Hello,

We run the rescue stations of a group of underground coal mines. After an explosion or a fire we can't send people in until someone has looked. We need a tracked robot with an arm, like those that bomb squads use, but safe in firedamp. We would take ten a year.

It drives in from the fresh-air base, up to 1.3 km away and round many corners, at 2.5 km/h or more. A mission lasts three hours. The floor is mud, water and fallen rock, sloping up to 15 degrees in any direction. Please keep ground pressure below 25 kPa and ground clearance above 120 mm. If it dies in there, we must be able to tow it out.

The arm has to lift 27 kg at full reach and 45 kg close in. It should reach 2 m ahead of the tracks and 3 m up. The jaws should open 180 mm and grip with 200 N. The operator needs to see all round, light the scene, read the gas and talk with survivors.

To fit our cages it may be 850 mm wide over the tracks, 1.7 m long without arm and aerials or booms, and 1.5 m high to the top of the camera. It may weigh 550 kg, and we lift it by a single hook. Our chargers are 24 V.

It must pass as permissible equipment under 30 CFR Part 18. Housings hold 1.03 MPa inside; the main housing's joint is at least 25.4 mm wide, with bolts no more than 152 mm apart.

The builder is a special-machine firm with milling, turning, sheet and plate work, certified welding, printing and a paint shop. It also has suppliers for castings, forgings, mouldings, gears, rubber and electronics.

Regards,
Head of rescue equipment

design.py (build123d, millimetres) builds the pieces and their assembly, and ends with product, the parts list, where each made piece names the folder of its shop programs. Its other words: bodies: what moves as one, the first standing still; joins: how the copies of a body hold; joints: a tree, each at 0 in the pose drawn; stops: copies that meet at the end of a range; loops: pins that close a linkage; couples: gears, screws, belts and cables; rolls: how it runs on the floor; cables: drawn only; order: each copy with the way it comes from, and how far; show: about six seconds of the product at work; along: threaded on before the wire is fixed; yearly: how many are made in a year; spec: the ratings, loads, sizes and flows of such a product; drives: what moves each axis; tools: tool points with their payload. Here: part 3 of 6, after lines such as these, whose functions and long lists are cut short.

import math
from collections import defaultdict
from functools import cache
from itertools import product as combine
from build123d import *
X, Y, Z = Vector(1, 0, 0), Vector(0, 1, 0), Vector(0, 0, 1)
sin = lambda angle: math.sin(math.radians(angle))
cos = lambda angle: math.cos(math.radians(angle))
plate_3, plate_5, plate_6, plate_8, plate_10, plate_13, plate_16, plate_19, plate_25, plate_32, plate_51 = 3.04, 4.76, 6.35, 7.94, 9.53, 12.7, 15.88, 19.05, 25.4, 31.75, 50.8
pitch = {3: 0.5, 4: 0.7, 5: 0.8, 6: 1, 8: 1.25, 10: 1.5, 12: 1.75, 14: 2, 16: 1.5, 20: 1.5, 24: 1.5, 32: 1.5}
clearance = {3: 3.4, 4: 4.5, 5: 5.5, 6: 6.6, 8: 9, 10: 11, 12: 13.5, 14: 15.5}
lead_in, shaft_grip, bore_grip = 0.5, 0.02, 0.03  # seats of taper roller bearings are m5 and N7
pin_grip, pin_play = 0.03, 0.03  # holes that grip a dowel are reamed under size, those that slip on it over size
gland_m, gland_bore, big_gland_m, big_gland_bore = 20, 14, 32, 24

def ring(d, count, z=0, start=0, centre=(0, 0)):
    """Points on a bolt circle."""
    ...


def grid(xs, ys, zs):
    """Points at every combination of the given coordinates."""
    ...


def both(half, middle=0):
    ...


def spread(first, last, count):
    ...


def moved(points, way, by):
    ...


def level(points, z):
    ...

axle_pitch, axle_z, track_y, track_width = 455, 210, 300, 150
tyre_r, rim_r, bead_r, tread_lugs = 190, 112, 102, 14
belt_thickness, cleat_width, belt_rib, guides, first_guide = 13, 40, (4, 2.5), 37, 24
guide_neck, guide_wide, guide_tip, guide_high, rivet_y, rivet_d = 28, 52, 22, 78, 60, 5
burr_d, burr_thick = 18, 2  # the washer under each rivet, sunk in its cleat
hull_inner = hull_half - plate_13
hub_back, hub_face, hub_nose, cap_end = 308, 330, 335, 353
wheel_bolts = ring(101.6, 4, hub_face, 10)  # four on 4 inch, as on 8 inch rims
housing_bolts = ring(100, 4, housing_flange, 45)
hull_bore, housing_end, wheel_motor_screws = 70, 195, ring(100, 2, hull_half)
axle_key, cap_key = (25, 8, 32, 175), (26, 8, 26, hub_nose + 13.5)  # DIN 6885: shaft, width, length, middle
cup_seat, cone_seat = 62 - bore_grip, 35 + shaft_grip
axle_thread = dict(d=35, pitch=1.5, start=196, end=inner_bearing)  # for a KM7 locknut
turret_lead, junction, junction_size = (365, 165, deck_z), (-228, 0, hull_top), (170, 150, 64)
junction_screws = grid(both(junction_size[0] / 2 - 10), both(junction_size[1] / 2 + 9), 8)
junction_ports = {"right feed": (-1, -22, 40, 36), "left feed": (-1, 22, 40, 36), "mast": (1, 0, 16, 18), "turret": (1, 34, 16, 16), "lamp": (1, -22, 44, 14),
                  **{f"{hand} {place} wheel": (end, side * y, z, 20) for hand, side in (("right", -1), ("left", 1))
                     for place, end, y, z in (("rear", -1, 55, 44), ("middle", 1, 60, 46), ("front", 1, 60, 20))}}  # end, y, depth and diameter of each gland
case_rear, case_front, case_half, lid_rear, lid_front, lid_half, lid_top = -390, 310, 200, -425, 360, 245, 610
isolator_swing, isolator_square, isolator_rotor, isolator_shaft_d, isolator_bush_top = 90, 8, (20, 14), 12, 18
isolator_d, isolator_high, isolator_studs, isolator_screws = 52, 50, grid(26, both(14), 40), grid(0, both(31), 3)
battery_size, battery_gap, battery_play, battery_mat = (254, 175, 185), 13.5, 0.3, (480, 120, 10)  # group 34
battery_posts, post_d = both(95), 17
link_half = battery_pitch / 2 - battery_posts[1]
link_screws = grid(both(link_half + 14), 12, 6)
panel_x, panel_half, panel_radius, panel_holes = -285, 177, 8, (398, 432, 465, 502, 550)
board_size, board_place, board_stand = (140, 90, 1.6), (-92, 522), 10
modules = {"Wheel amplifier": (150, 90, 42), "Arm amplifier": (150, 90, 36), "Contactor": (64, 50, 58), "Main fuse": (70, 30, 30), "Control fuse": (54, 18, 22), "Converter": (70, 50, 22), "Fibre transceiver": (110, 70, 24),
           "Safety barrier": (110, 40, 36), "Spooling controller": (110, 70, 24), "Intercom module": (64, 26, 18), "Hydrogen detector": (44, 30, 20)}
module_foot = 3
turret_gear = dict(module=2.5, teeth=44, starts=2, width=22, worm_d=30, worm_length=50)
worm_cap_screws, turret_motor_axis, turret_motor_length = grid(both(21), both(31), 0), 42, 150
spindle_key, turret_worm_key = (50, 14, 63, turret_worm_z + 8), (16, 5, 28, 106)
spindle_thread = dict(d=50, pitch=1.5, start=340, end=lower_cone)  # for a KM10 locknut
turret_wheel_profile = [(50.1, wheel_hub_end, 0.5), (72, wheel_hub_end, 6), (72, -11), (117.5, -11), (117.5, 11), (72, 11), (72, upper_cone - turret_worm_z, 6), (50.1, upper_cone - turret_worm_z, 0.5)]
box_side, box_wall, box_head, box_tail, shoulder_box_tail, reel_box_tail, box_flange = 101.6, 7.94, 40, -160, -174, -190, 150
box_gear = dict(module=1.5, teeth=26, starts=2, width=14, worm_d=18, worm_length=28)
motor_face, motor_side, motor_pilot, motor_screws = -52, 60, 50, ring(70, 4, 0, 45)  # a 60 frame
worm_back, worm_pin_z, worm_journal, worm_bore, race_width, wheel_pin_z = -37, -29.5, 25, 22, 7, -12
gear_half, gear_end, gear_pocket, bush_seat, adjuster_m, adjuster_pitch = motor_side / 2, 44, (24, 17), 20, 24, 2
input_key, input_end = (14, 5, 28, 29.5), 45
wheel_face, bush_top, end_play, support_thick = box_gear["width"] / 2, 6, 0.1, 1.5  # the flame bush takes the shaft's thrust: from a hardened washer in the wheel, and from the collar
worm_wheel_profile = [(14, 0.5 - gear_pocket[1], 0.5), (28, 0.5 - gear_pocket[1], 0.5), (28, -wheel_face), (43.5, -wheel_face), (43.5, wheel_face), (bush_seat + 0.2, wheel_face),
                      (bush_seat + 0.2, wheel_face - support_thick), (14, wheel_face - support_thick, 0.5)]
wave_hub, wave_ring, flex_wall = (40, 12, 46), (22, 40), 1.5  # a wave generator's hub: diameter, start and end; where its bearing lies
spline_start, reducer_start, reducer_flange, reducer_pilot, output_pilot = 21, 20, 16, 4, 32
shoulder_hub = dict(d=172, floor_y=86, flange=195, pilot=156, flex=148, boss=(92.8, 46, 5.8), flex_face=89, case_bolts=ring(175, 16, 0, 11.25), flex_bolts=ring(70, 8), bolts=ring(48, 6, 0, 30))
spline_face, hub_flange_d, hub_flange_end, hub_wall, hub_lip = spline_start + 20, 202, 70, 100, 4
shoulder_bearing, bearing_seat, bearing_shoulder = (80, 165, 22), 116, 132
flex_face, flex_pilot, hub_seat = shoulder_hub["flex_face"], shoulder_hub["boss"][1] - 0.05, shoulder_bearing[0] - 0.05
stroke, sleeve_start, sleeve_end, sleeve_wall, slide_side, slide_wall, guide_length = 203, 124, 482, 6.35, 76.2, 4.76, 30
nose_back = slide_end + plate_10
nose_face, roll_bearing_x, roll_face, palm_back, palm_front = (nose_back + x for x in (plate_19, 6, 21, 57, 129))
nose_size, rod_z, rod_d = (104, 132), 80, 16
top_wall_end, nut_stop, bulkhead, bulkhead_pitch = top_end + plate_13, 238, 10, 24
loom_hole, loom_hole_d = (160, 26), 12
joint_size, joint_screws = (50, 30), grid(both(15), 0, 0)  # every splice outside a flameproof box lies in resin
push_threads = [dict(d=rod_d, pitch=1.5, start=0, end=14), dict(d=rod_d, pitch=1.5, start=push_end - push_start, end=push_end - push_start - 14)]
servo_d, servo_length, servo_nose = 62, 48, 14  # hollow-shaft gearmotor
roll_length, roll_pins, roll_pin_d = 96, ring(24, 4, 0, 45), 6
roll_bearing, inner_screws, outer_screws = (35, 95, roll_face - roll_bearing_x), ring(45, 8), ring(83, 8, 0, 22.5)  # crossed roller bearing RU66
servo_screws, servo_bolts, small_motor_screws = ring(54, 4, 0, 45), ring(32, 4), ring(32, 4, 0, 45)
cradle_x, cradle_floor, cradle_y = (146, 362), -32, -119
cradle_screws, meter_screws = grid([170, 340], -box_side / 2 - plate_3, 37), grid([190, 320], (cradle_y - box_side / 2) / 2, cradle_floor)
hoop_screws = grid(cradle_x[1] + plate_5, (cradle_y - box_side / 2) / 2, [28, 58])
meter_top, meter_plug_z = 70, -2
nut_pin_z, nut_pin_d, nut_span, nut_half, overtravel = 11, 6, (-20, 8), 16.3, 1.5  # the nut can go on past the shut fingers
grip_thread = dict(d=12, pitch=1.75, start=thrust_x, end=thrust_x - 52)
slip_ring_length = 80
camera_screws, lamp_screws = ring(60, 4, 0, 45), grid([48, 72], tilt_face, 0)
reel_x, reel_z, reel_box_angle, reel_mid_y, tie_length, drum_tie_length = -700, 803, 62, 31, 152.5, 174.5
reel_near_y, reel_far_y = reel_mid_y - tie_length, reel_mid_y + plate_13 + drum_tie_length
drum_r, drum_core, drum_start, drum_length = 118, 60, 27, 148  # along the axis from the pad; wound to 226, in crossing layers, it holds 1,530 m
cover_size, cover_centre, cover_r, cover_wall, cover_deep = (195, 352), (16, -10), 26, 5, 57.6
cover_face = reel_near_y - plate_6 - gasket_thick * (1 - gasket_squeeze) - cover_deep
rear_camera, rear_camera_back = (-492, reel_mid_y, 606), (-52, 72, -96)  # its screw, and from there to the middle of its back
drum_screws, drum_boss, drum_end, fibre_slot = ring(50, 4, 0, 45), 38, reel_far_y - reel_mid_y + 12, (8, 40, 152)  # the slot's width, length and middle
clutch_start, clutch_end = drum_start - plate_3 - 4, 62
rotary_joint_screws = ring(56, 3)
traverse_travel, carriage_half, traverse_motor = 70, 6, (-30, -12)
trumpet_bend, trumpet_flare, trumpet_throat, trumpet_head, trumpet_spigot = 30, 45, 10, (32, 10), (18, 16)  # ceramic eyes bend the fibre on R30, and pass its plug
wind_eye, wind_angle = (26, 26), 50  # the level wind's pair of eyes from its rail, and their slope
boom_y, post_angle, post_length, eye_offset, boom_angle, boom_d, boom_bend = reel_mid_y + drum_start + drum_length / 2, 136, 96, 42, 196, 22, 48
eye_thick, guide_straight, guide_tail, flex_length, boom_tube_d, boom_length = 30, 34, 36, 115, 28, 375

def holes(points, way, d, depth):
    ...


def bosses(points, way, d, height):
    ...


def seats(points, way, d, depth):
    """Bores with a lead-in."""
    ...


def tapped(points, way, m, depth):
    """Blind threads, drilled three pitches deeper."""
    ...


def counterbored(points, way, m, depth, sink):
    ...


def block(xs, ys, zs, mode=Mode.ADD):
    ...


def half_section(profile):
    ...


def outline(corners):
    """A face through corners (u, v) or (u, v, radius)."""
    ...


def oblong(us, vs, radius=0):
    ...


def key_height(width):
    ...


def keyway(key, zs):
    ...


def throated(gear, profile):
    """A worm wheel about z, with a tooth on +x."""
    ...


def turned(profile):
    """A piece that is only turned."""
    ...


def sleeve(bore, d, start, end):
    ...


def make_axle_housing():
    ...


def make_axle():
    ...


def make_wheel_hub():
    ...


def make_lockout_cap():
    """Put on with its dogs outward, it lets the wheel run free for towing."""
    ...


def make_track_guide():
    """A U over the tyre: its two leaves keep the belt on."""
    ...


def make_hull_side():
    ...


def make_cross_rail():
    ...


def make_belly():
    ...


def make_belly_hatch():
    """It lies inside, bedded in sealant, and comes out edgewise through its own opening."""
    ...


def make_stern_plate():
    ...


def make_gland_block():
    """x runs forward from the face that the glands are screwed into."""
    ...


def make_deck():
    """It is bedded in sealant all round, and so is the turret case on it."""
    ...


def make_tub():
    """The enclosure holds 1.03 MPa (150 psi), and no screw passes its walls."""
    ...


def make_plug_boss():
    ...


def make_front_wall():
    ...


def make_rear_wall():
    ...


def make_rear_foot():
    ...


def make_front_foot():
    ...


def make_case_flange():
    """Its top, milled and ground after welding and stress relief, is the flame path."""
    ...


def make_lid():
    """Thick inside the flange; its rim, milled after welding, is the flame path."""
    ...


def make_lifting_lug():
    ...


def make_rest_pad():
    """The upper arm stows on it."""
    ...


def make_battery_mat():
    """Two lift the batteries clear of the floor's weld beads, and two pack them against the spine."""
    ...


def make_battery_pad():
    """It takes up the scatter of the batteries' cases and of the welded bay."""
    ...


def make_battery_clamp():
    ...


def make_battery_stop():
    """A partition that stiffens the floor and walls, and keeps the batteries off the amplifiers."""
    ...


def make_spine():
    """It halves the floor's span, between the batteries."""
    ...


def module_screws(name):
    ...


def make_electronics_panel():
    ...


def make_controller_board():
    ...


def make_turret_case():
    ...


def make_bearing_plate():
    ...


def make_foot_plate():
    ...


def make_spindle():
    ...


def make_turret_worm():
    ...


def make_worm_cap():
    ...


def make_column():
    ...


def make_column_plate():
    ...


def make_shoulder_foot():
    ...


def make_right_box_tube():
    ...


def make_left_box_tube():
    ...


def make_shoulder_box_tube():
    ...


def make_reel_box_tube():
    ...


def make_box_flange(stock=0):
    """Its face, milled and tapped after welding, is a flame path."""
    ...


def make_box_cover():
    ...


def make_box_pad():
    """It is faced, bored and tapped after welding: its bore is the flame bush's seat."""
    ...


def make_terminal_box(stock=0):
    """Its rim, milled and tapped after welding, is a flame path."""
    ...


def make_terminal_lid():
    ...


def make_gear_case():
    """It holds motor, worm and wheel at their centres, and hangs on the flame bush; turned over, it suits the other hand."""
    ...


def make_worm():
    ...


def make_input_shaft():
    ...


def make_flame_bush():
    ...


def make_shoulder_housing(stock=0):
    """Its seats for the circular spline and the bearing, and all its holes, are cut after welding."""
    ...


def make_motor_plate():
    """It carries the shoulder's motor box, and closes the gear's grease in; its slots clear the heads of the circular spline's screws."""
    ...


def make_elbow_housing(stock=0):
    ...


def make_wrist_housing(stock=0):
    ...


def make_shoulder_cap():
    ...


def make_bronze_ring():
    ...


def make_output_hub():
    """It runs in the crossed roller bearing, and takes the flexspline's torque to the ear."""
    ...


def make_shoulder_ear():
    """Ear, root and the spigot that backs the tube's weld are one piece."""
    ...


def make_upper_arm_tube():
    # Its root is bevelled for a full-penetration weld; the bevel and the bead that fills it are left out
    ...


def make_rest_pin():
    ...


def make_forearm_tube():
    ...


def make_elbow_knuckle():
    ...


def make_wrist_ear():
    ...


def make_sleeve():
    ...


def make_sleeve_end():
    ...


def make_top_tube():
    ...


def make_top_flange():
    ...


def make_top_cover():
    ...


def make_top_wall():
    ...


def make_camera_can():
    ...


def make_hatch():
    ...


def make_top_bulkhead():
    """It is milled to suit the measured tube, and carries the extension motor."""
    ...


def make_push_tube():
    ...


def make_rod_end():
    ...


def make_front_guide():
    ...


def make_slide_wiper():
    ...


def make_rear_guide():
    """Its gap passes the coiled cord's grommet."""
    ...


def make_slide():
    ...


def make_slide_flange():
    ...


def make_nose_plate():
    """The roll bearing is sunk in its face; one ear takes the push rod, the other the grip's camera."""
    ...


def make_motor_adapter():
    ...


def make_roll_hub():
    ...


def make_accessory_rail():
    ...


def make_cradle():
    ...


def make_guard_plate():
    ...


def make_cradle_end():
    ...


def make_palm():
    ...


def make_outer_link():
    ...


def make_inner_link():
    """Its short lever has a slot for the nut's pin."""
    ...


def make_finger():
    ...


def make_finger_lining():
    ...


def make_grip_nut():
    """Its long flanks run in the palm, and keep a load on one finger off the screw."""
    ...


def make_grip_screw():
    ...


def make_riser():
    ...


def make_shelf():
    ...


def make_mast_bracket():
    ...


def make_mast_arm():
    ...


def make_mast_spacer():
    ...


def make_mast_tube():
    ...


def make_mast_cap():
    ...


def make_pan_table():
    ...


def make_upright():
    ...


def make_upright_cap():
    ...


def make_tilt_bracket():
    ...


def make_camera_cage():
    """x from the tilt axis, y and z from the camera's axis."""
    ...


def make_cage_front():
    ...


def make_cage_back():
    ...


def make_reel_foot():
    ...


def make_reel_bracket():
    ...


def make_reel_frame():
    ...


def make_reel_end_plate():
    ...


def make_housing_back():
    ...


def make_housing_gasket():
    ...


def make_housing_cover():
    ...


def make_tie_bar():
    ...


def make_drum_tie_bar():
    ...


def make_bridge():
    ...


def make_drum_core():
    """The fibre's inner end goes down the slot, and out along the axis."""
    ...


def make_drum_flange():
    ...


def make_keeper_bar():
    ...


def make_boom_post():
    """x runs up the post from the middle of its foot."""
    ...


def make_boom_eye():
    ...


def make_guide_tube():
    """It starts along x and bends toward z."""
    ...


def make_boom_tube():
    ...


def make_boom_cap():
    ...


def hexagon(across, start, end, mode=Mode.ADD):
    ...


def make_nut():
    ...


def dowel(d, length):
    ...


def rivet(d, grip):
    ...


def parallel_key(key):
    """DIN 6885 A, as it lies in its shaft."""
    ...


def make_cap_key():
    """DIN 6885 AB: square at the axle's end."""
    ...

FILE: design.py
def inner_ring(bore, d, width, taper=0):
    middle = bore + (0.45 if taper else 0.32) * (d - bore)
    return turned([(bore, 0, 0.3), (middle - taper, 0), (middle + taper, width), (bore, width, 0.3)])


def outer_ring(bore, d, width, taper=0):
    middle = bore + (0.45 if taper else 0.32) * (d - bore) + (0.2 if taper else 0.55)
    return turned([(middle - taper, 0), (d, 0, 0.3), (d, width, 0.3), (middle + taper, width)])


def locknut(bore, d, width):
    """A KM nut with four notches."""
    with BuildPart() as nut:
        revolve(half_section([(bore, 0), (d, 0, 0.5), (d, width, 3), (bore, width)]), Axis.Z)
        with Locations((0, 0, width / 2)), PolarLocations(d / 2, 4):
            Box(4, 5, width, mode=Mode.SUBTRACT)
    return nut.part


def lip_seal(bore, d, width):
    return turned([(bore + 3, 0), (d, 0, 0.5), (d, width), (bore + 3, width), (bore - 0.5, width - 1), (bore + 3, width - 2), (bore + 3, 3), (bore - 0.5, 1.5)])


def keyed_sleeve(key, d, start, end):
    """The hollow output of a gearmotor."""
    with BuildPart() as output:
        revolve(half_section([(key[0], start, lead_in), (d, start), (d, end), (key[0], end, lead_in)]), Axis.Z)
        keyway(key, (start, end))
    return output.part


def make_wheel_motor():
    """Its stepped pilot finds the hull's bore, and then centres the axle housing."""
    with BuildPart() as motor:
        revolve(half_section([(0, 14), (98, 14, 4), (98, 52), (112, 52, 2), (112, 124), (120, 124, 1), (120, hull_inner, 1), (hull_bore - 0.2, hull_inner), (hull_bore - 0.2, housing_end - 0.2, 0.5),
                              (cup_seat - 0.05, housing_end - 0.2), (cup_seat - 0.05, housing_end + 4, 1), (44.2, housing_end + 4), (44.2, 149.9), (0, 149.9)]), Axis.Z)
        block(both(22), (40, 74), (62, 112))
        tapped(level(housing_bolts, hull_inner), Z, 8, 20)
        tapped(level(wheel_motor_screws, hull_inner), Z, 6, 15)
    return motor.part


def make_junction_box():
    """z runs down from the deck."""
    length, width, height = junction_size
    with BuildPart() as box:
        extrude(oblong(both(length / 2), both(width / 2 + 18), 6), junction_screws[0][2])
        extrude(oblong(both(length / 2), both(width / 2), 6), height)
        for end, y, z, d in junction_ports.values():
            bosses([(end * length / 2, -y, z)], X * end, d, 14)
        holes(junction_screws, Z, clearance[6], junction_screws[0][2])
    return box.part


def make_rim():
    inner, outer = both(62, track_y)
    with BuildPart() as rim:
        revolve(half_section([(62.4, hub_face), (176, hub_face), (194, hub_face + 8), (194, inner + 4), (2 * bead_r, inner), (2 * rim_r, inner, 1), (2 * rim_r, inner + 3), (2 * bead_r, inner + 3),
                              (2 * bead_r, outer - 3), (2 * rim_r, outer - 3), (2 * rim_r, outer, 1), (2 * bead_r + 2, outer), (196, outer - 5), (190, hub_face + 13), (174, hub_face + 3.5), (62.4, hub_face + 3.5)]), Axis.Z)
        holes(level(wheel_bolts, hub_face + 3.5), Z, 13, 3.5)
        bosses(ring(158, 1, hub_face + 3, 240), Z, 9, 18)
    return rim.part


def make_tyre():
    """Hollow, with two rows of slanted lugs."""
    mirrored = lambda half: [(2 * r, track_y - w) for r, w in half] + [(2 * r, track_y + w) for r, w in half[::-1]]
    bead, tyre_half = 0.978 * bead_r, track_width / 2 - plate_3 - 0.3
    wall = [(bead, 59), (rim_r + 1, 59), (122, 65), (136, 70.5), (144, tyre_half), (156, tyre_half), (164, 69)]
    with BuildPart() as tyre:
        with BuildPart(mode=Mode.PRIVATE) as lugs:
            for side, start in ((1, 0), (-1, 180 / tread_lugs)):
                bar = Plane.YZ.offset(150) * outline([(-13, track_y - 6 * side), (13, track_y - 6 * side), (47, track_y + 72 * side), (19, track_y + 72 * side)])
                for angle in spread(start, start + 360, tread_lugs + 1)[:-1]:
                    extrude(Rot(0, 0, angle) * bar, 45, dir=(cos(angle), sin(angle), 0))
            revolve(half_section(mirrored([(162, 70), (176, 67), (tyre_r, 47)])), Axis.Z, mode=Mode.INTERSECT)
        revolve(half_section(mirrored(wall + [(172, 58), (177, 36)]) + mirrored([(bead, 50), (136, 62), (158, 61), (168, 36)])[::-1]), Axis.Z)
        add(lugs.part)
    return tyre.part


def guide_places(shift=0):
    """Frames on the belt's inside, with x along it and z toward the wheels; shift is in pitches."""
    straight, arc = 2 * axle_pitch, math.pi * tyre_r
    for k in range(guides):
        s = (axle_pitch + first_guide + (k + shift) * 2 * (straight + arc) / guides) % (2 * (straight + arc))
        half, s = divmod(s, straight + arc)
        yield Pos(0, 0, axle_z) * Rot(0, 180 * half, 0) * Pos(min(s, straight) - axle_pitch, 0, 0) * Rot(0, -math.degrees(max(s - straight, 0) / tyre_r), 0) * Pos(0, 0, -tyre_r - plate_3)


def make_track_belt():
    cleat = axle_z - tyre_r - plate_3
    with BuildPart() as belt:
        with BuildSketch(Plane.XZ):
            with Locations((0, axle_z)):
                SlotCenterToCenter(2 * axle_pitch, 2 * (tyre_r + belt_thickness))
                SlotCenterToCenter(2 * axle_pitch, 2 * tyre_r, mode=Mode.SUBTRACT)
        extrude(amount=track_width / 2, both=True)
        with Locations(*guide_places()):
            with Locations((0, 0, -cleat)):
                Box(cleat_width, track_width, 2 * (cleat - 4))
            Box(guide_neck + 0.4, track_width, 8, align=(Align.CENTER, Align.CENTER, Align.MIN), mode=Mode.SUBTRACT)
            holes(grid(0, both(rivet_y), 0), Z, rivet_d, cleat)
            holes(grid(0, both(rivet_y), -cleat), -Z, burr_d + 0.5, cleat - belt_thickness + plate_3)
        with Locations(*guide_places(0.5)), Locations((0, 0, plate_3 - belt_thickness)):
            Box(belt_rib[0], track_width, 2 * belt_rib[1])
        with BuildSketch(Plane.XZ):
            with Locations((0, axle_z)):
                SlotCenterToCenter(2 * axle_pitch, 2 * axle_z)
        extrude(amount=track_width, both=True, mode=Mode.INTERSECT)
    return belt.part


def make_battery():
    length, width, height = battery_size
    with BuildPart() as battery:
        bosses(grid([-84, 0, 84], both(43), 8), Z, 85, height - 16)
        for z in (0, height - 14):
            extrude(Plane.XY.offset(z) * oblong(both(length / 2), both(width / 2), 30), 14)
        chamfer(battery.faces().sort_by(Axis.Z)[0].edges(), 2)
        bosses(grid(battery_posts, 0, height), Z, post_d, 18)
    return battery.part


def make_string_fuse():
    """It links two batteries, with a slit clamp on each post."""
    end = link_screws[1][0] + 6
    with BuildPart() as fuse:
        extrude(oblong(both(end), both(12), 2), 12)
        block(both(15), both(12), (0, 20))
        holes(grid(both(link_half), 0, 12), Z, post_d, 12)
        holes(link_screws, Y, 5, 24)
        holes(link_screws, Y, clearance[5], 12)
        for side in (-1, 1):
            block((side * link_half, side * end), both(1), (0, 12), Mode.SUBTRACT)
    return fuse.part


def electronics_module(name):
    length, width, height = modules[name]
    with BuildPart() as module:
        extrude(oblong(both(length / 2), both(width / 2), 3), module_foot)
        block(both(length / 2 - 12), both(width / 2), (0, height))
        if "amplifier" in name:
            with Locations((0, -8, height)), GridLocations(12, 1, 10, 1):
                Box(6, width - 30, 16, mode=Mode.SUBTRACT)
        holes(module_screws(name), Z, clearance[4], module_foot)
    return module.part


def make_tilt_sensor():
    with BuildPart() as sensor:
        block(both(6), both(6), (0, 4))
    return sensor.part


def standoff(m, across, length, stud):
    with BuildPart() as post:
        hexagon(across, 0, length)
        bosses([(0, 0, 0)], -Z, m, stud)
        holes([(0, 0, length)], Z, m, min(length - 2, 12))
    return post.part


hose_d, gland_bend, gland_rise, gland_reach, gland_length, cable_gland_length = 24, 36, 50, 58, 36, 20  # an elbow bends the 12 mm loom on three diameters
packing_length, stern_gland_length, flank_tail = 174, 30, 68


def make_straight_gland():
    with BuildPart() as gland:
        hexagon(27, 0, 12)
        revolve(half_section([(0, -10), (gland_m, -10, 0.8), (gland_m, 14), (hose_d, 14), (hose_d, gland_length), (0, gland_length)]), Axis.Z)
        holes([(0, 0, gland_length)], Z, gland_bore, gland_length + 10)
    return gland.part


def make_cable_gland():
    with BuildPart() as gland:
        hexagon(24, 0, 6)
        hexagon(24, 8, cable_gland_length - 4)
        revolve(half_section([(0, -10), (gland_m, -10, 0.8), (gland_m, cable_gland_length, 3), (0, cable_gland_length)]), Axis.Z)
        holes([(0, 0, cable_gland_length)], Z, 12, cable_gland_length + 10)
    return gland.part


def make_elbow_gland():
    with BuildPart() as gland:
        hexagon(27, 0, 12)
        bosses([(0, 0, 0)], -Z, gland_m, 10)
        bosses([(gland_reach - 22, 0, gland_rise)], X, hose_d, 22)
        for d, mode in ((gland_bore + 3, Mode.ADD), (gland_bore, Mode.SUBTRACT)):
            with BuildLine(Plane.XZ) as path:
                FilletPolyline((0, -10), (0, gland_rise), (gland_reach, gland_rise), radius=gland_bend)
            with BuildSketch(Plane.XY.offset(-10)):
                Circle(d / 2)
            sweep(path=path.line, mode=mode)
    return gland.part


def make_hose_clamp():
    with BuildPart() as clamp:
        revolve(half_section(sleeve(hose_d, hose_d + 3, -5, 5)), Axis.Z)
        bosses([(hose_d / 2 + 4.5, -10, 0)], Y, 8, 20)
    return clamp.part


def make_packing_gland():
    with BuildPart() as gland:
        revolve(half_section([(0, -12), (big_gland_m, -12, 0.8), (big_gland_m, 0), (38, 0), (38, 34), (44, 34, 1), (44, 58, 1), (40, 58), (40, 140), (32, 140), (32, packing_length), (0, packing_length)]), Axis.Z)
        hexagon(44, 140, 162)
        block(both(24), both(6), (164, packing_length))  # the cable clamp, with its two screws
        bosses(grid(both(19.5), 6, 169), Y, 8.5, 5)
        bosses(grid(both(19.5), -6, 169), -Y, 8.5, 5)
        holes([(0, 0, packing_length)], Z, big_gland_bore, packing_length + 12)
    return gland.part


def make_stern_gland():
    with BuildPart() as gland:
        hexagon(41, 0, 8)
        hexagon(41, 11, stern_gland_length - 5)
        revolve(half_section([(0, -12), (big_gland_m, -12, 0.8), (big_gland_m, 0), (36, 0), (36, stern_gland_length, 3), (0, stern_gland_length)]), Axis.Z)
        holes([(0, 0, stern_gland_length)], Z, big_gland_bore, stern_gland_length + 12)
    return gland.part


def make_cable_joint():
    """A shell that is filled with resin once its leads are spliced; it stands on z = 0."""
    length, side = joint_size
    with BuildPart() as joint:
        extrude(oblong(both(length / 2), both(side / 2), 3), side)
        tapped(joint_screws, -Z, 4, 10)
    return joint.part


def cable_bush(hole, wall):
    return turned([(hole - 3, -wall), (hole + 0.4, -wall, 0.4), (hole + 0.4, 0), (hole + 4, 0), (hole + 4, 1.5, 0.5), (hole - 3, 1.5, 0.5)])


def make_plug():
    with BuildPart() as plug:
        revolve(half_section([(0, -12), (gland_m, -12, 0.8), (gland_m, 0), (30, 0), (30, 7, 1.5), (0, 7)]), Axis.Z)
        hexagon(12, 1, 7, Mode.SUBTRACT)
    return plug.part


def wall_unit(body, m=gland_m, stud=16):
    """A unit that is screwed into a wall; body: its outline (diameter, z) from the wall out."""
    return turned([(0, -stud), (m, -stud, 0.8), (m, 0), *body])


def flank_unit(body):
    """A unit that is screwed into the enclosure's flange, with a tail that reaches inside."""
    return turned([(0, -flank_tail), (18, -flank_tail, 1), (18, -13), (gland_m, -13, 0.8), (gland_m, 0), *body])


def make_isolator():
    """A sealed switch on a foot, with two M10 studs."""
    with BuildPart() as switch:
        extrude(oblong(both(isolator_d / 2), both(isolator_screws[1][1] + 6), 6), module_foot)
        extrude(oblong(both(isolator_d / 2), both(isolator_d / 2), 3), isolator_high)
        bosses(isolator_studs, X, 18, 6)
        bosses(isolator_studs, X, 10, 22)
        holes([(0, 0, isolator_high)], Z, *isolator_rotor)
        holes(isolator_screws, Z, clearance[4], module_foot)
    return switch.part


def make_isolator_rotor():
    d, length = isolator_rotor
    with BuildPart() as rotor:
        bosses([(0, 0, isolator_high)], -Z, d - 0.1, length - 0.1)
        block(*[both(isolator_square / 2 + 0.05)] * 2, (isolator_high - length, isolator_high), Mode.SUBTRACT)
    return rotor.part


def make_isolator_bush():
    """Its bore is a flame path of 31; two posts stop the handle."""
    top = isolator_bush_top
    with BuildPart() as bush:
        add(wall_unit([(34, 0), (34, top, 0.5), (0, top)], stud=13))
        holes([(0, 0, top)], Z, isolator_shaft_d, top + 13)
        for across in ((9, 15), (-6, -2)), ((-6, -2), (9, 15)):
            block(*across, (top, top + 5))
    return bush.part


def make_isolator_shaft():
    reach, top, d = panel_x - plate_6 - isolator_high - case_rear, isolator_bush_top + 0.1, isolator_shaft_d - 0.06
    with BuildPart() as shaft:
        revolve(half_section([(0, -16), (16, -16), (16, -13.1), (d, -13.1), (d, top), (14, top), (14, 30), (0, 30)]), Axis.Z)
        block((0, 15), both(2), (top + 0.4, top + 5))
        block(both(24), both(5), (26, 40))
        block(*[both(isolator_square / 2)] * 2, (-reach - 12, -16))
    return shaft.part


def make_turret_motor():
    """A bevel head turns the motor forward, so that it lies along the gear case and clear of the track."""
    with BuildPart() as motor:
        extrude(oblong(both(27), both(37), 5), 8)
        revolve(half_section([(0, 8), (62, 8), (62, turret_motor_axis + 30, 3), (0, turret_motor_axis + 30)]), Axis.Z)
        bosses([(0, 0, turret_motor_axis)], X, 46, 36)
        bosses([(36, 0, turret_motor_axis)], X, 60, turret_motor_length - 36)
        holes([(0, 0, 0)], -Z, 34, 1.5)
        holes([(0, 0, 0)], -Z, 26.2, 34.1)
        holes(worm_cap_screws, -Z, clearance[5], 8)
    return motor.part


def make_turret_wheel():
    with BuildPart() as wheel:
        throated(turret_gear, turret_wheel_profile)
        keyway(spindle_key, both(50))
    return wheel.part


def make_worm_wheel():
    with BuildPart() as wheel:
        throated(box_gear, worm_wheel_profile)
        holes([(0, 14, wheel_pin_z)], Y, 4 - pin_grip, 28)
    return wheel.part


def make_adjuster():
    """It sets the worm's end play through the bearing's outer ring."""
    with BuildPart() as plug:
        revolve(half_section([(0, 0), (21, 0, 0.3), (21, 3), (adjuster_m, 3, 1.2), (adjuster_m, 12, 1.2), (0, 12)]), Axis.Z)
        hexagon(14, 0, 12, Mode.SUBTRACT)
    return plug.part


def joint_motor(length):
    """Motor, brake and encoder in line, behind z = motor_face."""
    back = motor_face - length
    with BuildPart() as motor:
        extrude(Plane.XY.offset(motor_face) * oblong(both(motor_side / 2), both(motor_side / 2), 4), -8)
        revolve(half_section([(0, back - 30), (44, back - 30, 2), (44, back - 20), (56, back - 20, 1), (56, back), (59, back, 1), (59, motor_face), (motor_pilot - 0.05, motor_face), (motor_pilot - 0.05, motor_face + 3, 0.5), (0, motor_face + 3)]), Axis.Z)
        holes([(0, 0, motor_face + 3)], Z, 8.1, 43.1)
        holes(level(motor_screws, motor_face), Z, clearance[4], 8)
    return motor.part


def make_motor_shaft():
    """Its pin hole is slotted, so that the worm floats on it."""
    with BuildPart() as shaft:
        revolve(half_section([(0, motor_face - 40), (7.98, motor_face - 40), (7.98, motor_face + 30, 0.5), (0, motor_face + 30)]), Axis.Z)
        with BuildSketch(Plane((0, 0, worm_pin_z), x_dir=Z, z_dir=X)):
            SlotOverall(3.6, 3)
        extrude(amount=4, both=True, mode=Mode.SUBTRACT)
    return shaft.part


def make_terminal_strip():
    with BuildPart() as strip:
        block(both(30), both(10), (0, 6))
        for x in both(18):
            block(both(12, x), both(10), (0, 18))
        holes([(0, 0, 6)], Z, clearance[4], 6)
    return strip.part


def wave_generator(hub):
    d, start, end = wave_hub
    cam = hub["flex"] - 2 * flex_wall - 0.2
    with BuildPart() as wave:
        revolve(half_section([(input_key[0], start, lead_in), (d, start), (d, wave_ring[0]), (cam, wave_ring[0], 1), (cam, wave_ring[1], 1), (d, wave_ring[1]), (d, end), (input_key[0], end)]), Axis.Z)
        keyway(input_key, (start, end))
    return wave.part


def make_circular_spline():
    flange, pilot, bore = shoulder_hub["flange"] - 0.06, shoulder_hub["pilot"], shoulder_hub["flex"] + 0.4
    with BuildPart() as spline:
        revolve(half_section([(bore, spline_start - 5), (pilot, spline_start - 5, 0.5), (pilot, spline_start), (flange, spline_start, 0.5), (flange, spline_face, 0.5), (bore, spline_face)]), Axis.Z)
        holes(level(shoulder_hub["case_bolts"], spline_face), Z, clearance[10], spline_face - spline_start)
    return spline.part


def make_flexspline():
    d, (boss, bore, thick) = shoulder_hub["flex"], shoulder_hub["boss"]
    with BuildPart() as cup:
        revolve(half_section([(d - 2 * flex_wall, spline_start), (d, spline_start), (d, flex_face, 1), (bore, flex_face), (bore, flex_face - thick), (boss, flex_face - thick), (boss, flex_face - flex_wall),
                              (d - 2 * flex_wall, flex_face - flex_wall)]), Axis.Z)
        holes(level(shoulder_hub["flex_bolts"], flex_face), Z, clearance[14], thick)
    return cup.part


def shoulder_race(bore, d, screws):
    width = shoulder_bearing[2]
    with BuildPart() as race:
        revolve(half_section([(bore, 0, 0.6), (d, 0, 0.6), (d, width, 0.6), (bore, width, 0.6)]), Axis.Z)
        counterbored(level(screws, width), Z, 5, width, 5.4)
    return race.part


def reducer_case(hub):
    back, top, front, bore, pilot = reducer_start - reducer_pilot, reducer_start + reducer_flange, hub["face"] - 1, hub["flex"] + 0.4, hub["pilot"] - 0.06
    with BuildPart() as case:
        revolve(half_section([(bore, back), (pilot, back, 0.5), (pilot, reducer_start), (hub["flange"], reducer_start, 0.5), (hub["flange"], top, 0.5), (hub["body"], top), (hub["body"], front, 1), (bore, front)]), Axis.Z)
        holes(level(hub["case_bolts"], top), Z, clearance[8], reducer_flange)
    return case.part


def reducer_flange_out(hub):
    """The flexspline, in one with the output flange."""
    d, face = hub["flex"], hub["face"]
    with BuildPart() as output:
        revolve(half_section([(0, face - 28), (d - 2 * flex_wall, face - 28), (d - 2 * flex_wall, spline_start), (d, spline_start), (d, face, 0.5), (0, face)]), Axis.Z)
        tapped(level(hub["bolts"], face), Z, hub["m"], 1.5 * hub["m"] + 2)
        seats([(0, 0, face)], Z, output_pilot, 4)
    return output.part


def make_servo():
    with BuildPart() as case:
        revolve(half_section([(20.2, -servo_length), (servo_d, -servo_length, 0.5), (servo_d, 0, 0.5), (40.2, 0), (40.2, -14.1), (20.2, -14.1)]), Axis.Z)
        tapped(servo_screws, Z, 4, 9)
        tapped(level(servo_screws, -servo_length), -Z, 4, 9)
    return case.part


def make_servo_output():
    with BuildPart() as output:
        revolve(half_section([(13, 1 - servo_length), (20, 1 - servo_length), (20, -14), (40, -14), (40, servo_nose, 0.5), (13, servo_nose)]), Axis.Z)
        tapped(level(servo_bolts, servo_nose), Z, 5, 12)
    return output.part


def make_roll_motor():
    with BuildPart() as case:
        revolve(half_section([(20.2, -roll_length), (servo_d, -roll_length, 0.5), (servo_d, 0, 0.5), (34.2, 0), (34.2, -14.1), (20.2, -14.1)]), Axis.Z)
        tapped(servo_screws, Z, 4, 9)
        tapped(level(servo_screws, -roll_length), -Z, 4, 9)
    return case.part


def make_roll_motor_output():
    """Four pins drive the hub, which runs in a bearing of its own."""
    face = roll_face - nose_back - 5.5
    with BuildPart() as output:
        revolve(half_section([(13, 1 - roll_length), (20, 1 - roll_length), (20, -14), (34, -14), (34, face, 0.5), (13, face)]), Axis.Z)
        bosses(level(roll_pins, face), Z, roll_pin_d, 11)
    return output.part


def make_roll_bearing_inner():
    bore, _, width = roll_bearing
    with BuildPart() as race:
        revolve(half_section([(bore, 0, 0.6), (63, 0), (66, width / 2), (63, width), (bore, width, 0.6)]), Axis.Z)
        holes(inner_screws, -Z, 4, width)
    return race.part


def make_roll_bearing_outer():
    _, d, width = roll_bearing
    with BuildPart() as race:
        revolve(half_section([(63.2, 0), (d - 0.02, 0, 0.6), (d - 0.02, width, 0.6), (63.2, width), (66.2, width / 2)]), Axis.Z)
        counterbored(level(outer_screws, width), Z, 4, width, 4.4)
    return race.part


def make_small_motor():
    with BuildPart() as motor:
        revolve(half_section([(0, -85), (42, -85, 2), (42, 0, 0.5), (16.2, 0), (16.2, -20.1), (0, -20.1)]), Axis.Z)
        tapped(small_motor_screws, Z, 4, 8)
    return motor.part


def flat_end(d, start, end, mode):
    """A round end with a flat 3 from its axis."""
    extrude(Plane.XY.offset(start) * (Face(Wire.make_circle(d / 2)) & oblong((-d, 3 + (d - 7.97)), both(d))), end - start, dir=Z, mode=mode)


def make_small_motor_output():
    with BuildPart() as output:
        revolve(half_section([(0, -20), (16, -20), (16, 0), (0, 0)]), Axis.Z)
        flat_end(8, -16.5, -1.2, Mode.SUBTRACT)
        holes([(0, 0, 0)], Z, 8, 1.2)
    return output.part


def make_lead_screw():
    with BuildPart() as piece:
        revolve(half_section([(0, -1), (7.97, -1), (7.97, 0), (10, 0), (10, bulkhead + stroke + 28, 1), (0, bulkhead + stroke + 28)]), Axis.Z)
        flat_end(7.97, -16, -1, Mode.ADD)
    return piece.part


def make_latch():
    with BuildPart() as latch:
        block(both(9), (-23, 23), (0, 5))
        block(both(9), both(8), (0, 16))
        bosses([(-13, -22, 9)], Y, 12, 52)
        bosses([(-13, 30, 9)], Y, 6, 14)
        bosses([(-35, 44, 9)], X, 7, 44)
        holes(grid(0, both(15), 5), Z, clearance[5], 5)
    return latch.part


def make_gas_meter():
    y = hoop_screws[0][1]
    with BuildPart() as meter:
        extrude(Plane.YZ.offset(cradle_x[0] + 3) * oblong(both(27, y), (cradle_floor + plate_3, meter_top), 6), cradle_x[1] - cradle_x[0] - 3, dir=X)
        bosses([(cradle_x[1], y, meter_plug_z)], X, 30, 74)
        tapped(moved(meter_screws, Z, plate_3), -Z, 5, 10)
        tapped(moved(hoop_screws, X, -plate_5), X, 5, 10)
    return meter.part


def make_slip_ring():
    with BuildPart() as stator:
        revolve(half_section([(0, -slip_ring_length), (46, -slip_ring_length, 2), (46, -4), (servo_d, -4), (servo_d, 0), (12.2, 0), (12.2, -20.1), (0, -20.1)]), Axis.Z)
        holes(servo_screws, Z, clearance[4], 4)
    return stator.part


def make_zoom_camera():
    with BuildPart() as camera:
        revolve(half_section([(0, 0), (84, 0, 1), (84, 24), (78, 24), (78, 84), (86, 84, 1), (86, 112, 2), (64, 112), (64, 104), (58, 104), (44, 96), (0, 100)]), Axis.Z)
        tapped(camera_screws, -Z, 4, 9)
        holes([(0, 0, 0)], -Z, 24, 12)
    return camera.part


def make_mast_lamp():
    """z along its beam, with its foot on y = 0."""
    with BuildPart() as lamp:
        add(turned([(0, 14), (44, 14, 6), (56, 60), (56, 92), (66, 92, 1), (66, 118, 3), (52, 118), (52, 111), (48, 111), (16, 90), (0, 90)]).moved(Pos(0, 36, 0)))
        block(both(10), (0, 18), (38, 82))
        tapped([(0, 0, x) for x, _, _ in lamp_screws], -Y, 5, 10)
    return lamp.part


def make_mast_lamp_glass():
    with BuildPart() as glass:
        bosses([(0, 36, 111)], Z, 52, 5)
    return glass.part


def make_rear_camera():
    """In the vehicle's axes, from its screw; it stands out sideways, to look past the reel's motor box."""
    x, y, z = rear_camera_back
    with BuildPart() as camera:
        bosses([rear_camera_back], -X, 40, 112)
        extrude(Plane.XZ * outline([(12, 10), (-14, 10), (x - 34, z + 6), (x - 34, z - 6), (x - 4, z - 6), (12, -10)]), 10, dir=Y)
        block((x - 34, x - 4), (0, y), both(6, z))
        holes([(x - 112, y, z)], -X, 28, 3)
        holes([(0, 10, 0)], Y, clearance[5], 10)
    return camera.part


def make_slip_clutch():
    with BuildPart() as case:
        revolve(half_section([(24.2, clutch_start), (drum_core, clutch_start, 0.5), (drum_core, clutch_start + 4), (drum_boss - 0.05, clutch_start + 4), (drum_boss - 0.05, clutch_end, 0.5), (0, clutch_end), (0, 48.1), (24.2, 48.1)]), Axis.Z)
        holes(level(drum_screws, clutch_start), -Z, clearance[4], 4)
    return case.part


def make_rotary_joint():
    with BuildPart() as stator:
        revolve(half_section([(14.2, 0), (66, 0), (66, 5), (26, 5), (26, 36, 2), (0, 36), (0, 20.1), (14.2, 20.1)]), Axis.Z)
        holes([(0, 0, 0)], -Z, 34, 1.5)
        holes(rotary_joint_screws, -Z, clearance[4], 5)
    return stator.part


def make_traverse():
    """The rail of the level wind, with its motor folded back beside it."""
    stop = boom_y - reel_far_y + drum_tie_length
    with BuildPart() as rail:
        block(both(8), both(8), (0, drum_tie_length))
        block(both(13), both(13), (0, stop - traverse_travel - carriage_half))
        block((traverse_motor[0], 0), both(5, traverse_motor[1]), (2, stop - traverse_travel - carriage_half))
        bosses([(*traverse_motor, 2)], Z, 28, 52)
        block(both(13), both(13), (stop + traverse_travel + carriage_half, drum_tie_length))
        tapped([(0, 0, 0)], -Z, 6, 14)
        tapped([(0, 0, drum_tie_length)], Z, 6, 14)
    return rail.part


def make_traverse_carriage():
    """Its ring holds two eyes back to back."""
    (d, length), way = trumpet_spigot, Vector(-cos(wind_angle), -sin(wind_angle), 0)
    foot = Vector(wind_eye[0], -wind_eye[1], 0) - way * length
    with BuildPart() as carriage:
        block(both(13), both(13), both(carriage_half))
        block((0, 20), (-24, 0), both(carriage_half))
        bosses([foot], way, d + 8, 2 * length)
        holes([foot], -way, d, 2 * length)
        block(both(8.1), both(8.1), both(carriage_half), Mode.SUBTRACT)
    return carriage.part


def make_fibre_eye():
    """A trumpet that opens toward z; its head stands on z = 0."""
    (head, high), (spigot, deep) = trumpet_head, (trumpet_spigot[0] - 0.1, trumpet_spigot[1])
    with BuildPart() as eye:
        with BuildSketch(Plane.XZ):
            add(outline([(0, -deep), (spigot / 2, -deep), (spigot / 2, 0), (head / 2, 0), (head / 2, high, 1), (0, high)]))
            with Locations((trumpet_throat / 2 + trumpet_bend, high - trumpet_bend * sin(trumpet_flare))):
                Circle(trumpet_bend, mode=Mode.INTERSECT)
        revolve(axis=Axis.Z)
    return eye.part


def make_flex_hose():
    return turned([(0.945 * boom_d, 0), (30, 0, 1), (30, flex_length - 45), (34, flex_length - 35), (34, flex_length, 1), (0.945 * boom_tube_d, flex_length), (0.945 * boom_tube_d, flex_length - 28), (0.945 * boom_d, flex_length - 28)])


# ---------------------------------------------------------------- the list of pieces

pieces, makers = {}, {}


def made(material, finish, *functions, **words):
    for make in functions:
        folder = make.__name__.removeprefix("make_")
        name = folder.replace("_", " ").capitalize()
        pieces[name], makers[name] = dict(folder=folder, material=material, finish=finish, **words), make


def bought(name, what, finish, make, *sizes, **words):
    pieces[name], makers[name] = dict(bought=what, finish=finish, **words), lambda: make(*sizes)


def threads(points, way, m, depth, male=False, fine=None):
    """Threads that begin at points, on a face that looks along way."""
    return [{"male": male, "d": m, "pitch": fine or pitch[m], "from": list(p), "to": list(Vector(p) - way * depth)} for p in points]


def stud(length, m=gland_m):
    return threads([(0, 0, 0)], Z, m, length, male=True)


def turned_thread(thread):
    return [{"male": True, "d": thread["d"], "pitch": thread["pitch"], "from": [0, 0, thread["start"]], "to": [0, 0, thread["end"]]}]


alloy, sheet_alloy, steel, shaft_steel, stainless, bronze, acetal = "aluminium 6061-T6", "aluminium 5052-H32", "mild steel S235", "alloy steel 42CrMo4", "stainless steel 304", "phosphor bronze", "acetal (POM)"
bare, blue, black, white = "aluminium", "#2f7fd8 paint", "#17181a paint", "#f4f4f4 paint"
made(shaft_steel, black, make_lockout_cap)
made(steel, black, make_axle_housing, make_front_wall, make_rear_wall, make_case_flange, make_rear_foot, make_front_foot, make_plug_boss, make_spine, make_battery_stop)
made("structural steel S355", black, make_tub)
made(steel, "zinc steel", make_wheel_hub, make_battery_clamp, make_output_hub)
made(steel, "#646a78 paint", make_track_guide)
made(steel, "nickel", make_column)
made(shaft_steel, "steel", make_axle, threads=turned_thread(axle_thread))
made(shaft_steel, "steel", make_spindle, threads=turned_thread(spindle_thread))

made(shaft_steel, "steel", make_turret_worm, make_worm, make_input_shaft)
made(shaft_steel, "steel", make_grip_screw, threads=turned_thread(grip_thread))
made(shaft_steel, "nickel", make_inner_link)
made(stainless, "stainless steel", make_push_tube, threads=turned_thread(push_threads[0]) + turned_thread(push_threads[1]))
made(stainless, "stainless steel", make_guide_tube)
made(bronze, "bronze", make_flame_bush, make_bronze_ring)
made(bronze, "bronze", make_grip_nut, threads=threads([(nut_span[1], 0, 0)], X, grip_thread["d"], nut_span[1] - nut_span[0]))
made(sheet_alloy, bare, make_hull_side, make_belly, make_belly_hatch, make_stern_plate, make_electronics_panel, make_tilt_bracket)
made(sheet_alloy, black, make_cradle, make_drum_flange)
made(alloy, black, make_turret_case, make_worm_cap, make_accessory_rail)
made(alloy, blue, make_camera_cage, make_cage_front, make_cage_back)
made(alloy, white, make_guard_plate)
made(alloy, bare, make_rod_end, threads=threads([(0, 0, 0)], -Z, rod_d, 13))
made(alloy, bare, make_deck, make_cross_rail, make_lid, make_lifting_lug, make_bearing_plate, make_foot_plate, make_column_plate, make_shoulder_foot, make_right_box_tube, make_left_box_tube, make_reel_box_tube, make_box_flange,
     make_box_cover, make_box_pad, make_terminal_box, make_terminal_lid, make_gear_case, make_shoulder_housing, make_elbow_housing, make_wrist_housing, make_shoulder_cap, make_shoulder_ear,
     make_rest_pin, make_upper_arm_tube, make_forearm_tube, make_elbow_knuckle, make_wrist_ear, make_sleeve, make_sleeve_end, make_top_tube, make_top_flange, make_top_cover, make_top_wall, make_camera_can,
     make_hatch, make_top_bulkhead, make_slide, make_slide_flange, make_nose_plate, make_motor_adapter, make_roll_hub, make_cradle_end, make_palm, make_outer_link, make_finger, make_riser,
     make_shelf, make_mast_bracket, make_mast_arm, make_mast_spacer, make_mast_tube, make_mast_cap, make_pan_table, make_upright, make_upright_cap, make_reel_foot, make_reel_bracket, make_reel_frame, make_reel_end_plate,
     make_housing_back, make_housing_cover, make_tie_bar, make_bridge, make_drum_core, make_boom_post, make_boom_eye, make_boom_tube)
made(acetal, "white plastic", make_front_guide, make_rear_guide, make_keeper_bar, make_boom_cap)
made("rubber NBR", "black rubber", make_housing_gasket, make_finger_lining, make_slide_wiper, make_battery_mat)
made("rubber NBR", "white rubber", make_rest_pad)
made("FR4", "green plastic", make_controller_board)
made(alloy, bare, make_shoulder_box_tube, make_motor_plate, make_gland_block, make_drum_tie_bar)
made("foam", "black rubber", make_battery_pad)

wheel_drive = "explosion-proof gear motor 24 V 400 W, planetary 70:1, with spring brake and encoder"
bought("Wheel motor", wheel_drive, "dark grey paint", make_wheel_motor, grams=9700, threads=threads(level(housing_bolts, hull_inner), Z, 8, 20) + threads(level(wheel_motor_screws, hull_inner), Z, 6, 15))
bought("Wheel motor output", wheel_drive, "steel", keyed_sleeve, axle_key, 44, 150, hull_inner, grams=320)
bought("Rim", "pressed steel rim 8 inch, 4 holes on 101.6, with valve", white, make_rim, material=steel, grams=2600)
bought("Tyre", "pneumatic lug tyre 15 x 5.50-8", "black rubber", make_tyre, material="rubber NR", grams=3900)
bought("Track belt", "endless flame-resistant conveyor belt 150 wide with cleats", "#2c2d31 rubber", make_track_belt, material="rubber CR", grams=8500)
bought("Track rivet", f"RIVET {rivet_d}x{belt_thickness + burr_thick}", "steel", rivet, rivet_d, belt_thickness + burr_thick)
bought("Hub bush", "wrapped bronze bush 30 x 34 x 27", "bronze", turned, sleeve(30, 34, hub_back, hub_nose), material=bronze, grams=45)
bought("Axle washer", "washer 8.4 x 35 x 3", "blackened steel", turned, sleeve(8.4, 35, 0, 3), material=steel, grams=21)
bought("Weld stud", "drawn-arc weld stud ISO 13918 M8 x 16", "steel", turned, [(0, 0), (12.5, 0), (8, 2.5), (8, 16, 0.8), (0, 16)], material=steel, threads=threads([(0, 0, 16)], Z, 8, 10.5, male=True))
bought("Panel nut", "ISO4032 M8", "zinc steel", make_nut)
bought("Lid washer", "ISO7089 M10", "zinc steel", turned, sleeve(10.5, 20, 0, 2))
bought("Elbow washer", "ISO7089 M12", "zinc steel", turned, sleeve(13, 24, 0, 2.5))
bought("Wrist washer", "ISO7089 M10", "zinc steel", turned, sleeve(10.5, 20, 0, 2))
bought("Large washer", "extra large washer ISO 7094, 5.5 x 18 x 2", "zinc steel", turned, sleeve(5.5, burr_d, 0, burr_thick), material=steel, grams=3.6)
for name, size, d, width, grams in (("Axle", 35, 62, 18, 220), ("Turret", 50, 80, 20, 370)):
    what = f"taper roller bearing 320{size // 5:02d}"
    bought(f"{name} bearing cone", what, "steel", inner_ring, size, d, width, 3, material="bearing steel 100Cr6", grams=0.6 * grams)
    bought(f"{name} bearing cup", what, "steel", outer_ring, size, d, width, 3, material="bearing steel 100Cr6", grams=0.4 * grams)
for ring_name, make, share in (("inner", inner_ring, 0.3), ("outer", outer_ring, 0.7)):
    bought(f"Bearing 6004 {ring_name}", "BEARING 6004", "steel", make, 20, 42, 12)
    for number, sizes, grams in (("708", (8, 22, 7, -2), 12), ("7004", (20, 42, 12), 68)):
        bought(f"Bearing {number} {ring_name}", f"angular contact ball bearing {number} A", "steel", make, *sizes, material="bearing steel 100Cr6", grams=share * grams)
bought("Thrust shaft washer", "thrust ball bearing F8-22M", "steel", turned, sleeve(8, 21.6, 0, 4.45), material="bearing steel 100Cr6", grams=8)
bought("Thrust seat washer", "thrust ball bearing F8-22M", "steel", turned, sleeve(8.4, 22, 4.5, 7), material="bearing steel 100Cr6", grams=6)
bought("Axle locknut", "bearing locknut KM7, M35 x 1.5", "steel", locknut, 35, 52, 8, material=steel, grams=65, threads=threads([(0, 0, 8)], Z, 35, 8, fine=1.5))
bought("Spindle locknut", "bearing locknut KM10, M50 x 1.5", "steel", locknut, 50, 70, 11, material=steel, grams=140, threads=threads([(0, 0, 11)], Z, 50, 11, fine=1.5))
bought("Axle seal", "double lip shaft seal 45 x 62 x 9", "black rubber", lip_seal, 45, 62, 9, material="rubber NBR", grams=25)
bought("Turret seal", "double lip shaft seal 90 x 110 x 12", "grey rubber", lip_seal, 90, 110.1, 12, material="rubber NBR", grams=70)
for name, key in (("Axle key", axle_key), ("Spindle key", spindle_key), ("Turret worm key", turret_worm_key), ("Input key", input_key)):
    bought(name, f"parallel key DIN 6885 A {key[1]} x {key_height(key[1])} x {key[2]}", "steel", parallel_key, key, material="steel C45")
bought("Cap key", "parallel key DIN 6885 AB 8 x 7 x 17", "steel", make_cap_key, material="steel C45")
for d, length in ((3, 14), (4, 28), (6, 60), (8, 24), (8, 60), (10, 60), (12, 36)):
    bought(f"Dowel {d}x{length}", f"hardened dowel pin ISO 8734 {d} m6 x {length}", "steel", dowel, d, length, material="bearing steel 100Cr6")
bought("Battery", "spiral-cell lead-acid battery 12 V 55 Ah, group 34, 254 long", "#d9b91e plastic", make_battery, grams=19500)
bought("String fuse", "pair of battery post clamps, linked by a sealed 150 A fuse", "black plastic", make_string_fuse, grams=140, threads=threads(moved(link_screws, Y, -13), Y, 5, 11))
for name, what, finish, grams in (("Wheel amplifier", "three-channel motor amplifier 24 V, 3 x 40 A, with brake outputs", "blackened steel", 900), ("Arm amplifier", "six-channel motor amplifier 24 V, 6 x 30 A, with brake outputs", "blackened steel", 800),
                                  ("Contactor", "sealed contactor 24 V 250 A", "black plastic", 430), ("Main fuse", "fuse 250 A in its holder", "black plastic", 120), ("Control fuse", "fuse 10 A in its holder", "black plastic", 25),
                                  ("Safety barrier", "intrinsic safety barrier 12 V, eight channels of 3 W", "blue plastic", 320), ("Spooling controller", "intrinsically safe spooling controller 12 V 1 W", "grey paint", 220),
                                  ("Converter", "DC converter 24 V to 12 V 60 W", "aluminium", 160), ("Fibre transceiver", "fibre transceiver 12 V 5 W with video multiplexer and two-way audio codec", "grey paint", 240),
                                  ("Intercom module", "audio amplifier 12 V, 2 W into 8 ohm, with microphone preamplifier", "black plastic", 40),
                                  ("Hydrogen detector", "intrinsically safe hydrogen detector 24 V 0.1 W with two sealed contacts that open at 1%", "yellow plastic", 45)):
    bought(name, what, finish, electronics_module, name, grams=grams)
bought("Tilt sensor", "three-axis tilt sensor 5 V for circuit boards", "black plastic", make_tilt_sensor, grams=2)
bought("Junction box", "explosion-proof junction box with terminals for 40 A and eleven cable glands", "grey paint", make_junction_box, grams=2900)
for name, m, across, length in (("Board standoff", 3, 5.5, board_stand), ("Cover standoff", 5, 8, round(reel_near_y - plate_6 - cover_face - cover_wall))):
    bought(name, f"hexagon standoff M{m} x {length}, male and female", "brass", standoff, m, across, length, m + 1, material="brass C360", threads=stud(m + 1, m) + threads([(0, 0, length)], Z, m, min(length - 2, 12)))
bought("Straight gland", "packing gland M20 x 1.5 with hose tail", "brass", make_straight_gland, material="brass C360", grams=110, threads=stud(10))
bought("Elbow gland", "packing gland M20 x 1.5, swept through 90 degrees, with swivel nut and hose tail", "brass", make_elbow_gland, material="brass C360", grams=165, threads=stud(10))
bought("Cable gland", "explosion-proof cable gland M20 x 1.5", "chrome", make_cable_gland, material="brass C360", grams=55, threads=stud(10))
for hole, wall in ((8, slide_wall), (loom_hole_d, sleeve_wall + box_wall), (13, plate_6), (26, plate_6)):
    bought(f"Cable bush {hole}", f"rubber grommet for a {hole} hole", "black rubber", cable_bush, hole, wall, material="rubber NBR")
bought("Packing gland", "long packing gland for mine cable, M32 x 1.5", "brass", make_packing_gland, material="brass C360", grams=950, threads=stud(12, big_gland_m))
bought("Stern gland", "watertight cable gland M32 x 1.5", "brass", make_stern_gland, material="brass C360", grams=170, threads=stud(12, big_gland_m))
bought("Cable joint", "resin-filled cable joint Ex mb, 24 V 2 A", "black plastic", make_cable_joint, grams=70, threads=threads(joint_screws, -Z, 4, 10))
bought("Barrier joint", "resin-filled cable joint Ex mb, 24 V 2 A, with intrinsic safety barriers 12 V 3 W for two leads", "blue plastic", make_cable_joint, grams=80, threads=threads(joint_screws, -Z, 4, 10))
bought("Hose clamp", "worm-drive hose clamp 20 to 32", "stainless steel", make_hose_clamp, material=stainless, grams=18)
bought("Plug", "socket plug M20 x 1.5", "blackened steel", make_plug, material=steel, grams=60, threads=stud(12))
bought("Bright plug", "stainless socket plug M20 x 1.5", "stainless steel", make_plug, material=stainless, grams=60, threads=stud(12))
bought("Stop button", "explosion-proof emergency stop button 24 V 6 A", "red plastic", flank_unit, [(34, 0), (34, 14), (18, 14), (18, 22), (42, 22), (42, 34, 6), (0, 34)], grams=190, threads=stud(13))
bought("Charging socket", "explosion-proof charging socket 24 V 30 A with fuse, blocking diode, pilot contact and screw cap", "brass", flank_unit, [(34, 0), (34, 12), (40, 12, 1), (40, 34, 2), (0, 34)], grams=320, threads=stud(13))
bought("Breather", "flameproof breather M20 x 1.5 with a sintered element, for hydrogen", "stainless steel", wall_unit, [(30, 0), (30, 14, 2), (22, 14), (22, 12), (0, 12)], gland_m, 13, grams=80, threads=stud(13))
isolator_switch, isolator_operator = "sealed battery isolator switch 24 V 250 A with detents and two M10 studs", "flameproof operating shaft M20 x 1.5, square 8, with handle"
bought("Isolator", isolator_switch, "black plastic", make_isolator, grams=370)
bought("Isolator rotor", isolator_switch, "black plastic", make_isolator_rotor, grams=10)
bought("Isolator bush", isolator_operator, "brass", make_isolator_bush, grams=130, threads=stud(13))
bought("Isolator shaft", isolator_operator, "stainless steel", make_isolator_shaft, grams=90)
bought("Purge inlet", "flameproof air inlet M20 x 1.5 with a sintered element for hydrogen and a capped hose coupling", "stainless steel", wall_unit, [(30, 0), (30, 14, 2), (16, 14), (16, 22), (22, 22), (22, 40, 2), (0, 40)], gland_m, 13,
       grams=130, threads=stud(13))
bought("Drive lamp", "explosion-proof halogen lamp 24 V 40 W", white, wall_unit, [(70, 0), (70, 27, 4), (54, 27), (54, 20), (50, 20), (16, 4), (0, 4)], grams=200, threads=stud(12))
bought("Drive lamp glass", "explosion-proof halogen lamp 24 V 40 W", "clear", turned, [(0, 20), (54, 20), (54, 25), (0, 25)], material="glass", grams=29)
bought("Speaker", "intrinsically safe speaker 8 ohm 2 W with microphone", "black plastic", wall_unit, [(70, 0), (70, 20, 3), (58, 20), (20, 10), (0, 12)], grams=200, threads=stud(12))
bought("Bullet camera", "intrinsically safe colour camera 12 V 2 W, M24 x 1.5", "blackened steel", wall_unit, [(30, 0), (30, 4, 1), (18, 4), (16, 2), (0, 2)], 24, 44, grams=70, threads=stud(14, 24))
turret_drive = "explosion-proof right-angle gear motor 24 V 150 W, planetary and bevel 81:1, with spring brake and multi-turn absolute encoder"
bought("Turret motor", turret_drive, black, make_turret_motor, grams=2700)
bought("Turret motor output", turret_drive, "steel", keyed_sleeve, turret_worm_key, 26, 0.2, 34, grams=90)
for name, gear, material, make in (("Turret wheel", turret_gear, "aluminium bronze", make_turret_wheel), ("Worm wheel", box_gear, "tin bronze", make_worm_wheel)):
    bought(name, f"throated worm wheel in {material}, module {gear['module']}, {gear['teeth']} teeth, for a two-start worm of {gear['worm_d']}, bored to order", "bronze", make, material=bronze)
bought("Shaft bush", "sintered bronze bush 14 x 20 x 12", "bronze", turned, sleeve(14.03, bush_seat + 0.04, 0, 12), material=bronze, grams=14)
bought("Support washer", "hardened support washer DIN 988 S 14 x 20 x 1.5", "blackened steel", turned, sleeve(14.1, 19.9, 0, support_thick), material="spring steel", grams=1.8)
bought("Adjuster", "hollow lock screw M24 x 2 x 12 with dog point", "blackened steel", make_adjuster, material=steel, grams=24, threads=threads([(0, 0, 12)], Z, adjuster_m, 9, male=True, fine=adjuster_pitch))
motor_lengths = {400: 102, 200: 74, 150: 62}
for (watts, length), grams in zip(motor_lengths.items(), (2300, 1700, 1450)):
    what = f"brushless motor 24 V {watts} W 2400 rpm, 60 frame, with spring brake and multi-turn absolute encoder"
    bought(f"Motor {watts} W", what, "blackened steel", joint_motor, length, grams=grams)
    bought(f"Motor {watts} W shaft", what, "steel", make_motor_shaft, grams=25)
bought("Terminal strip", "terminal strip with three ways for 32 A and six for signals", "grey plastic", make_terminal_strip, grams=35)
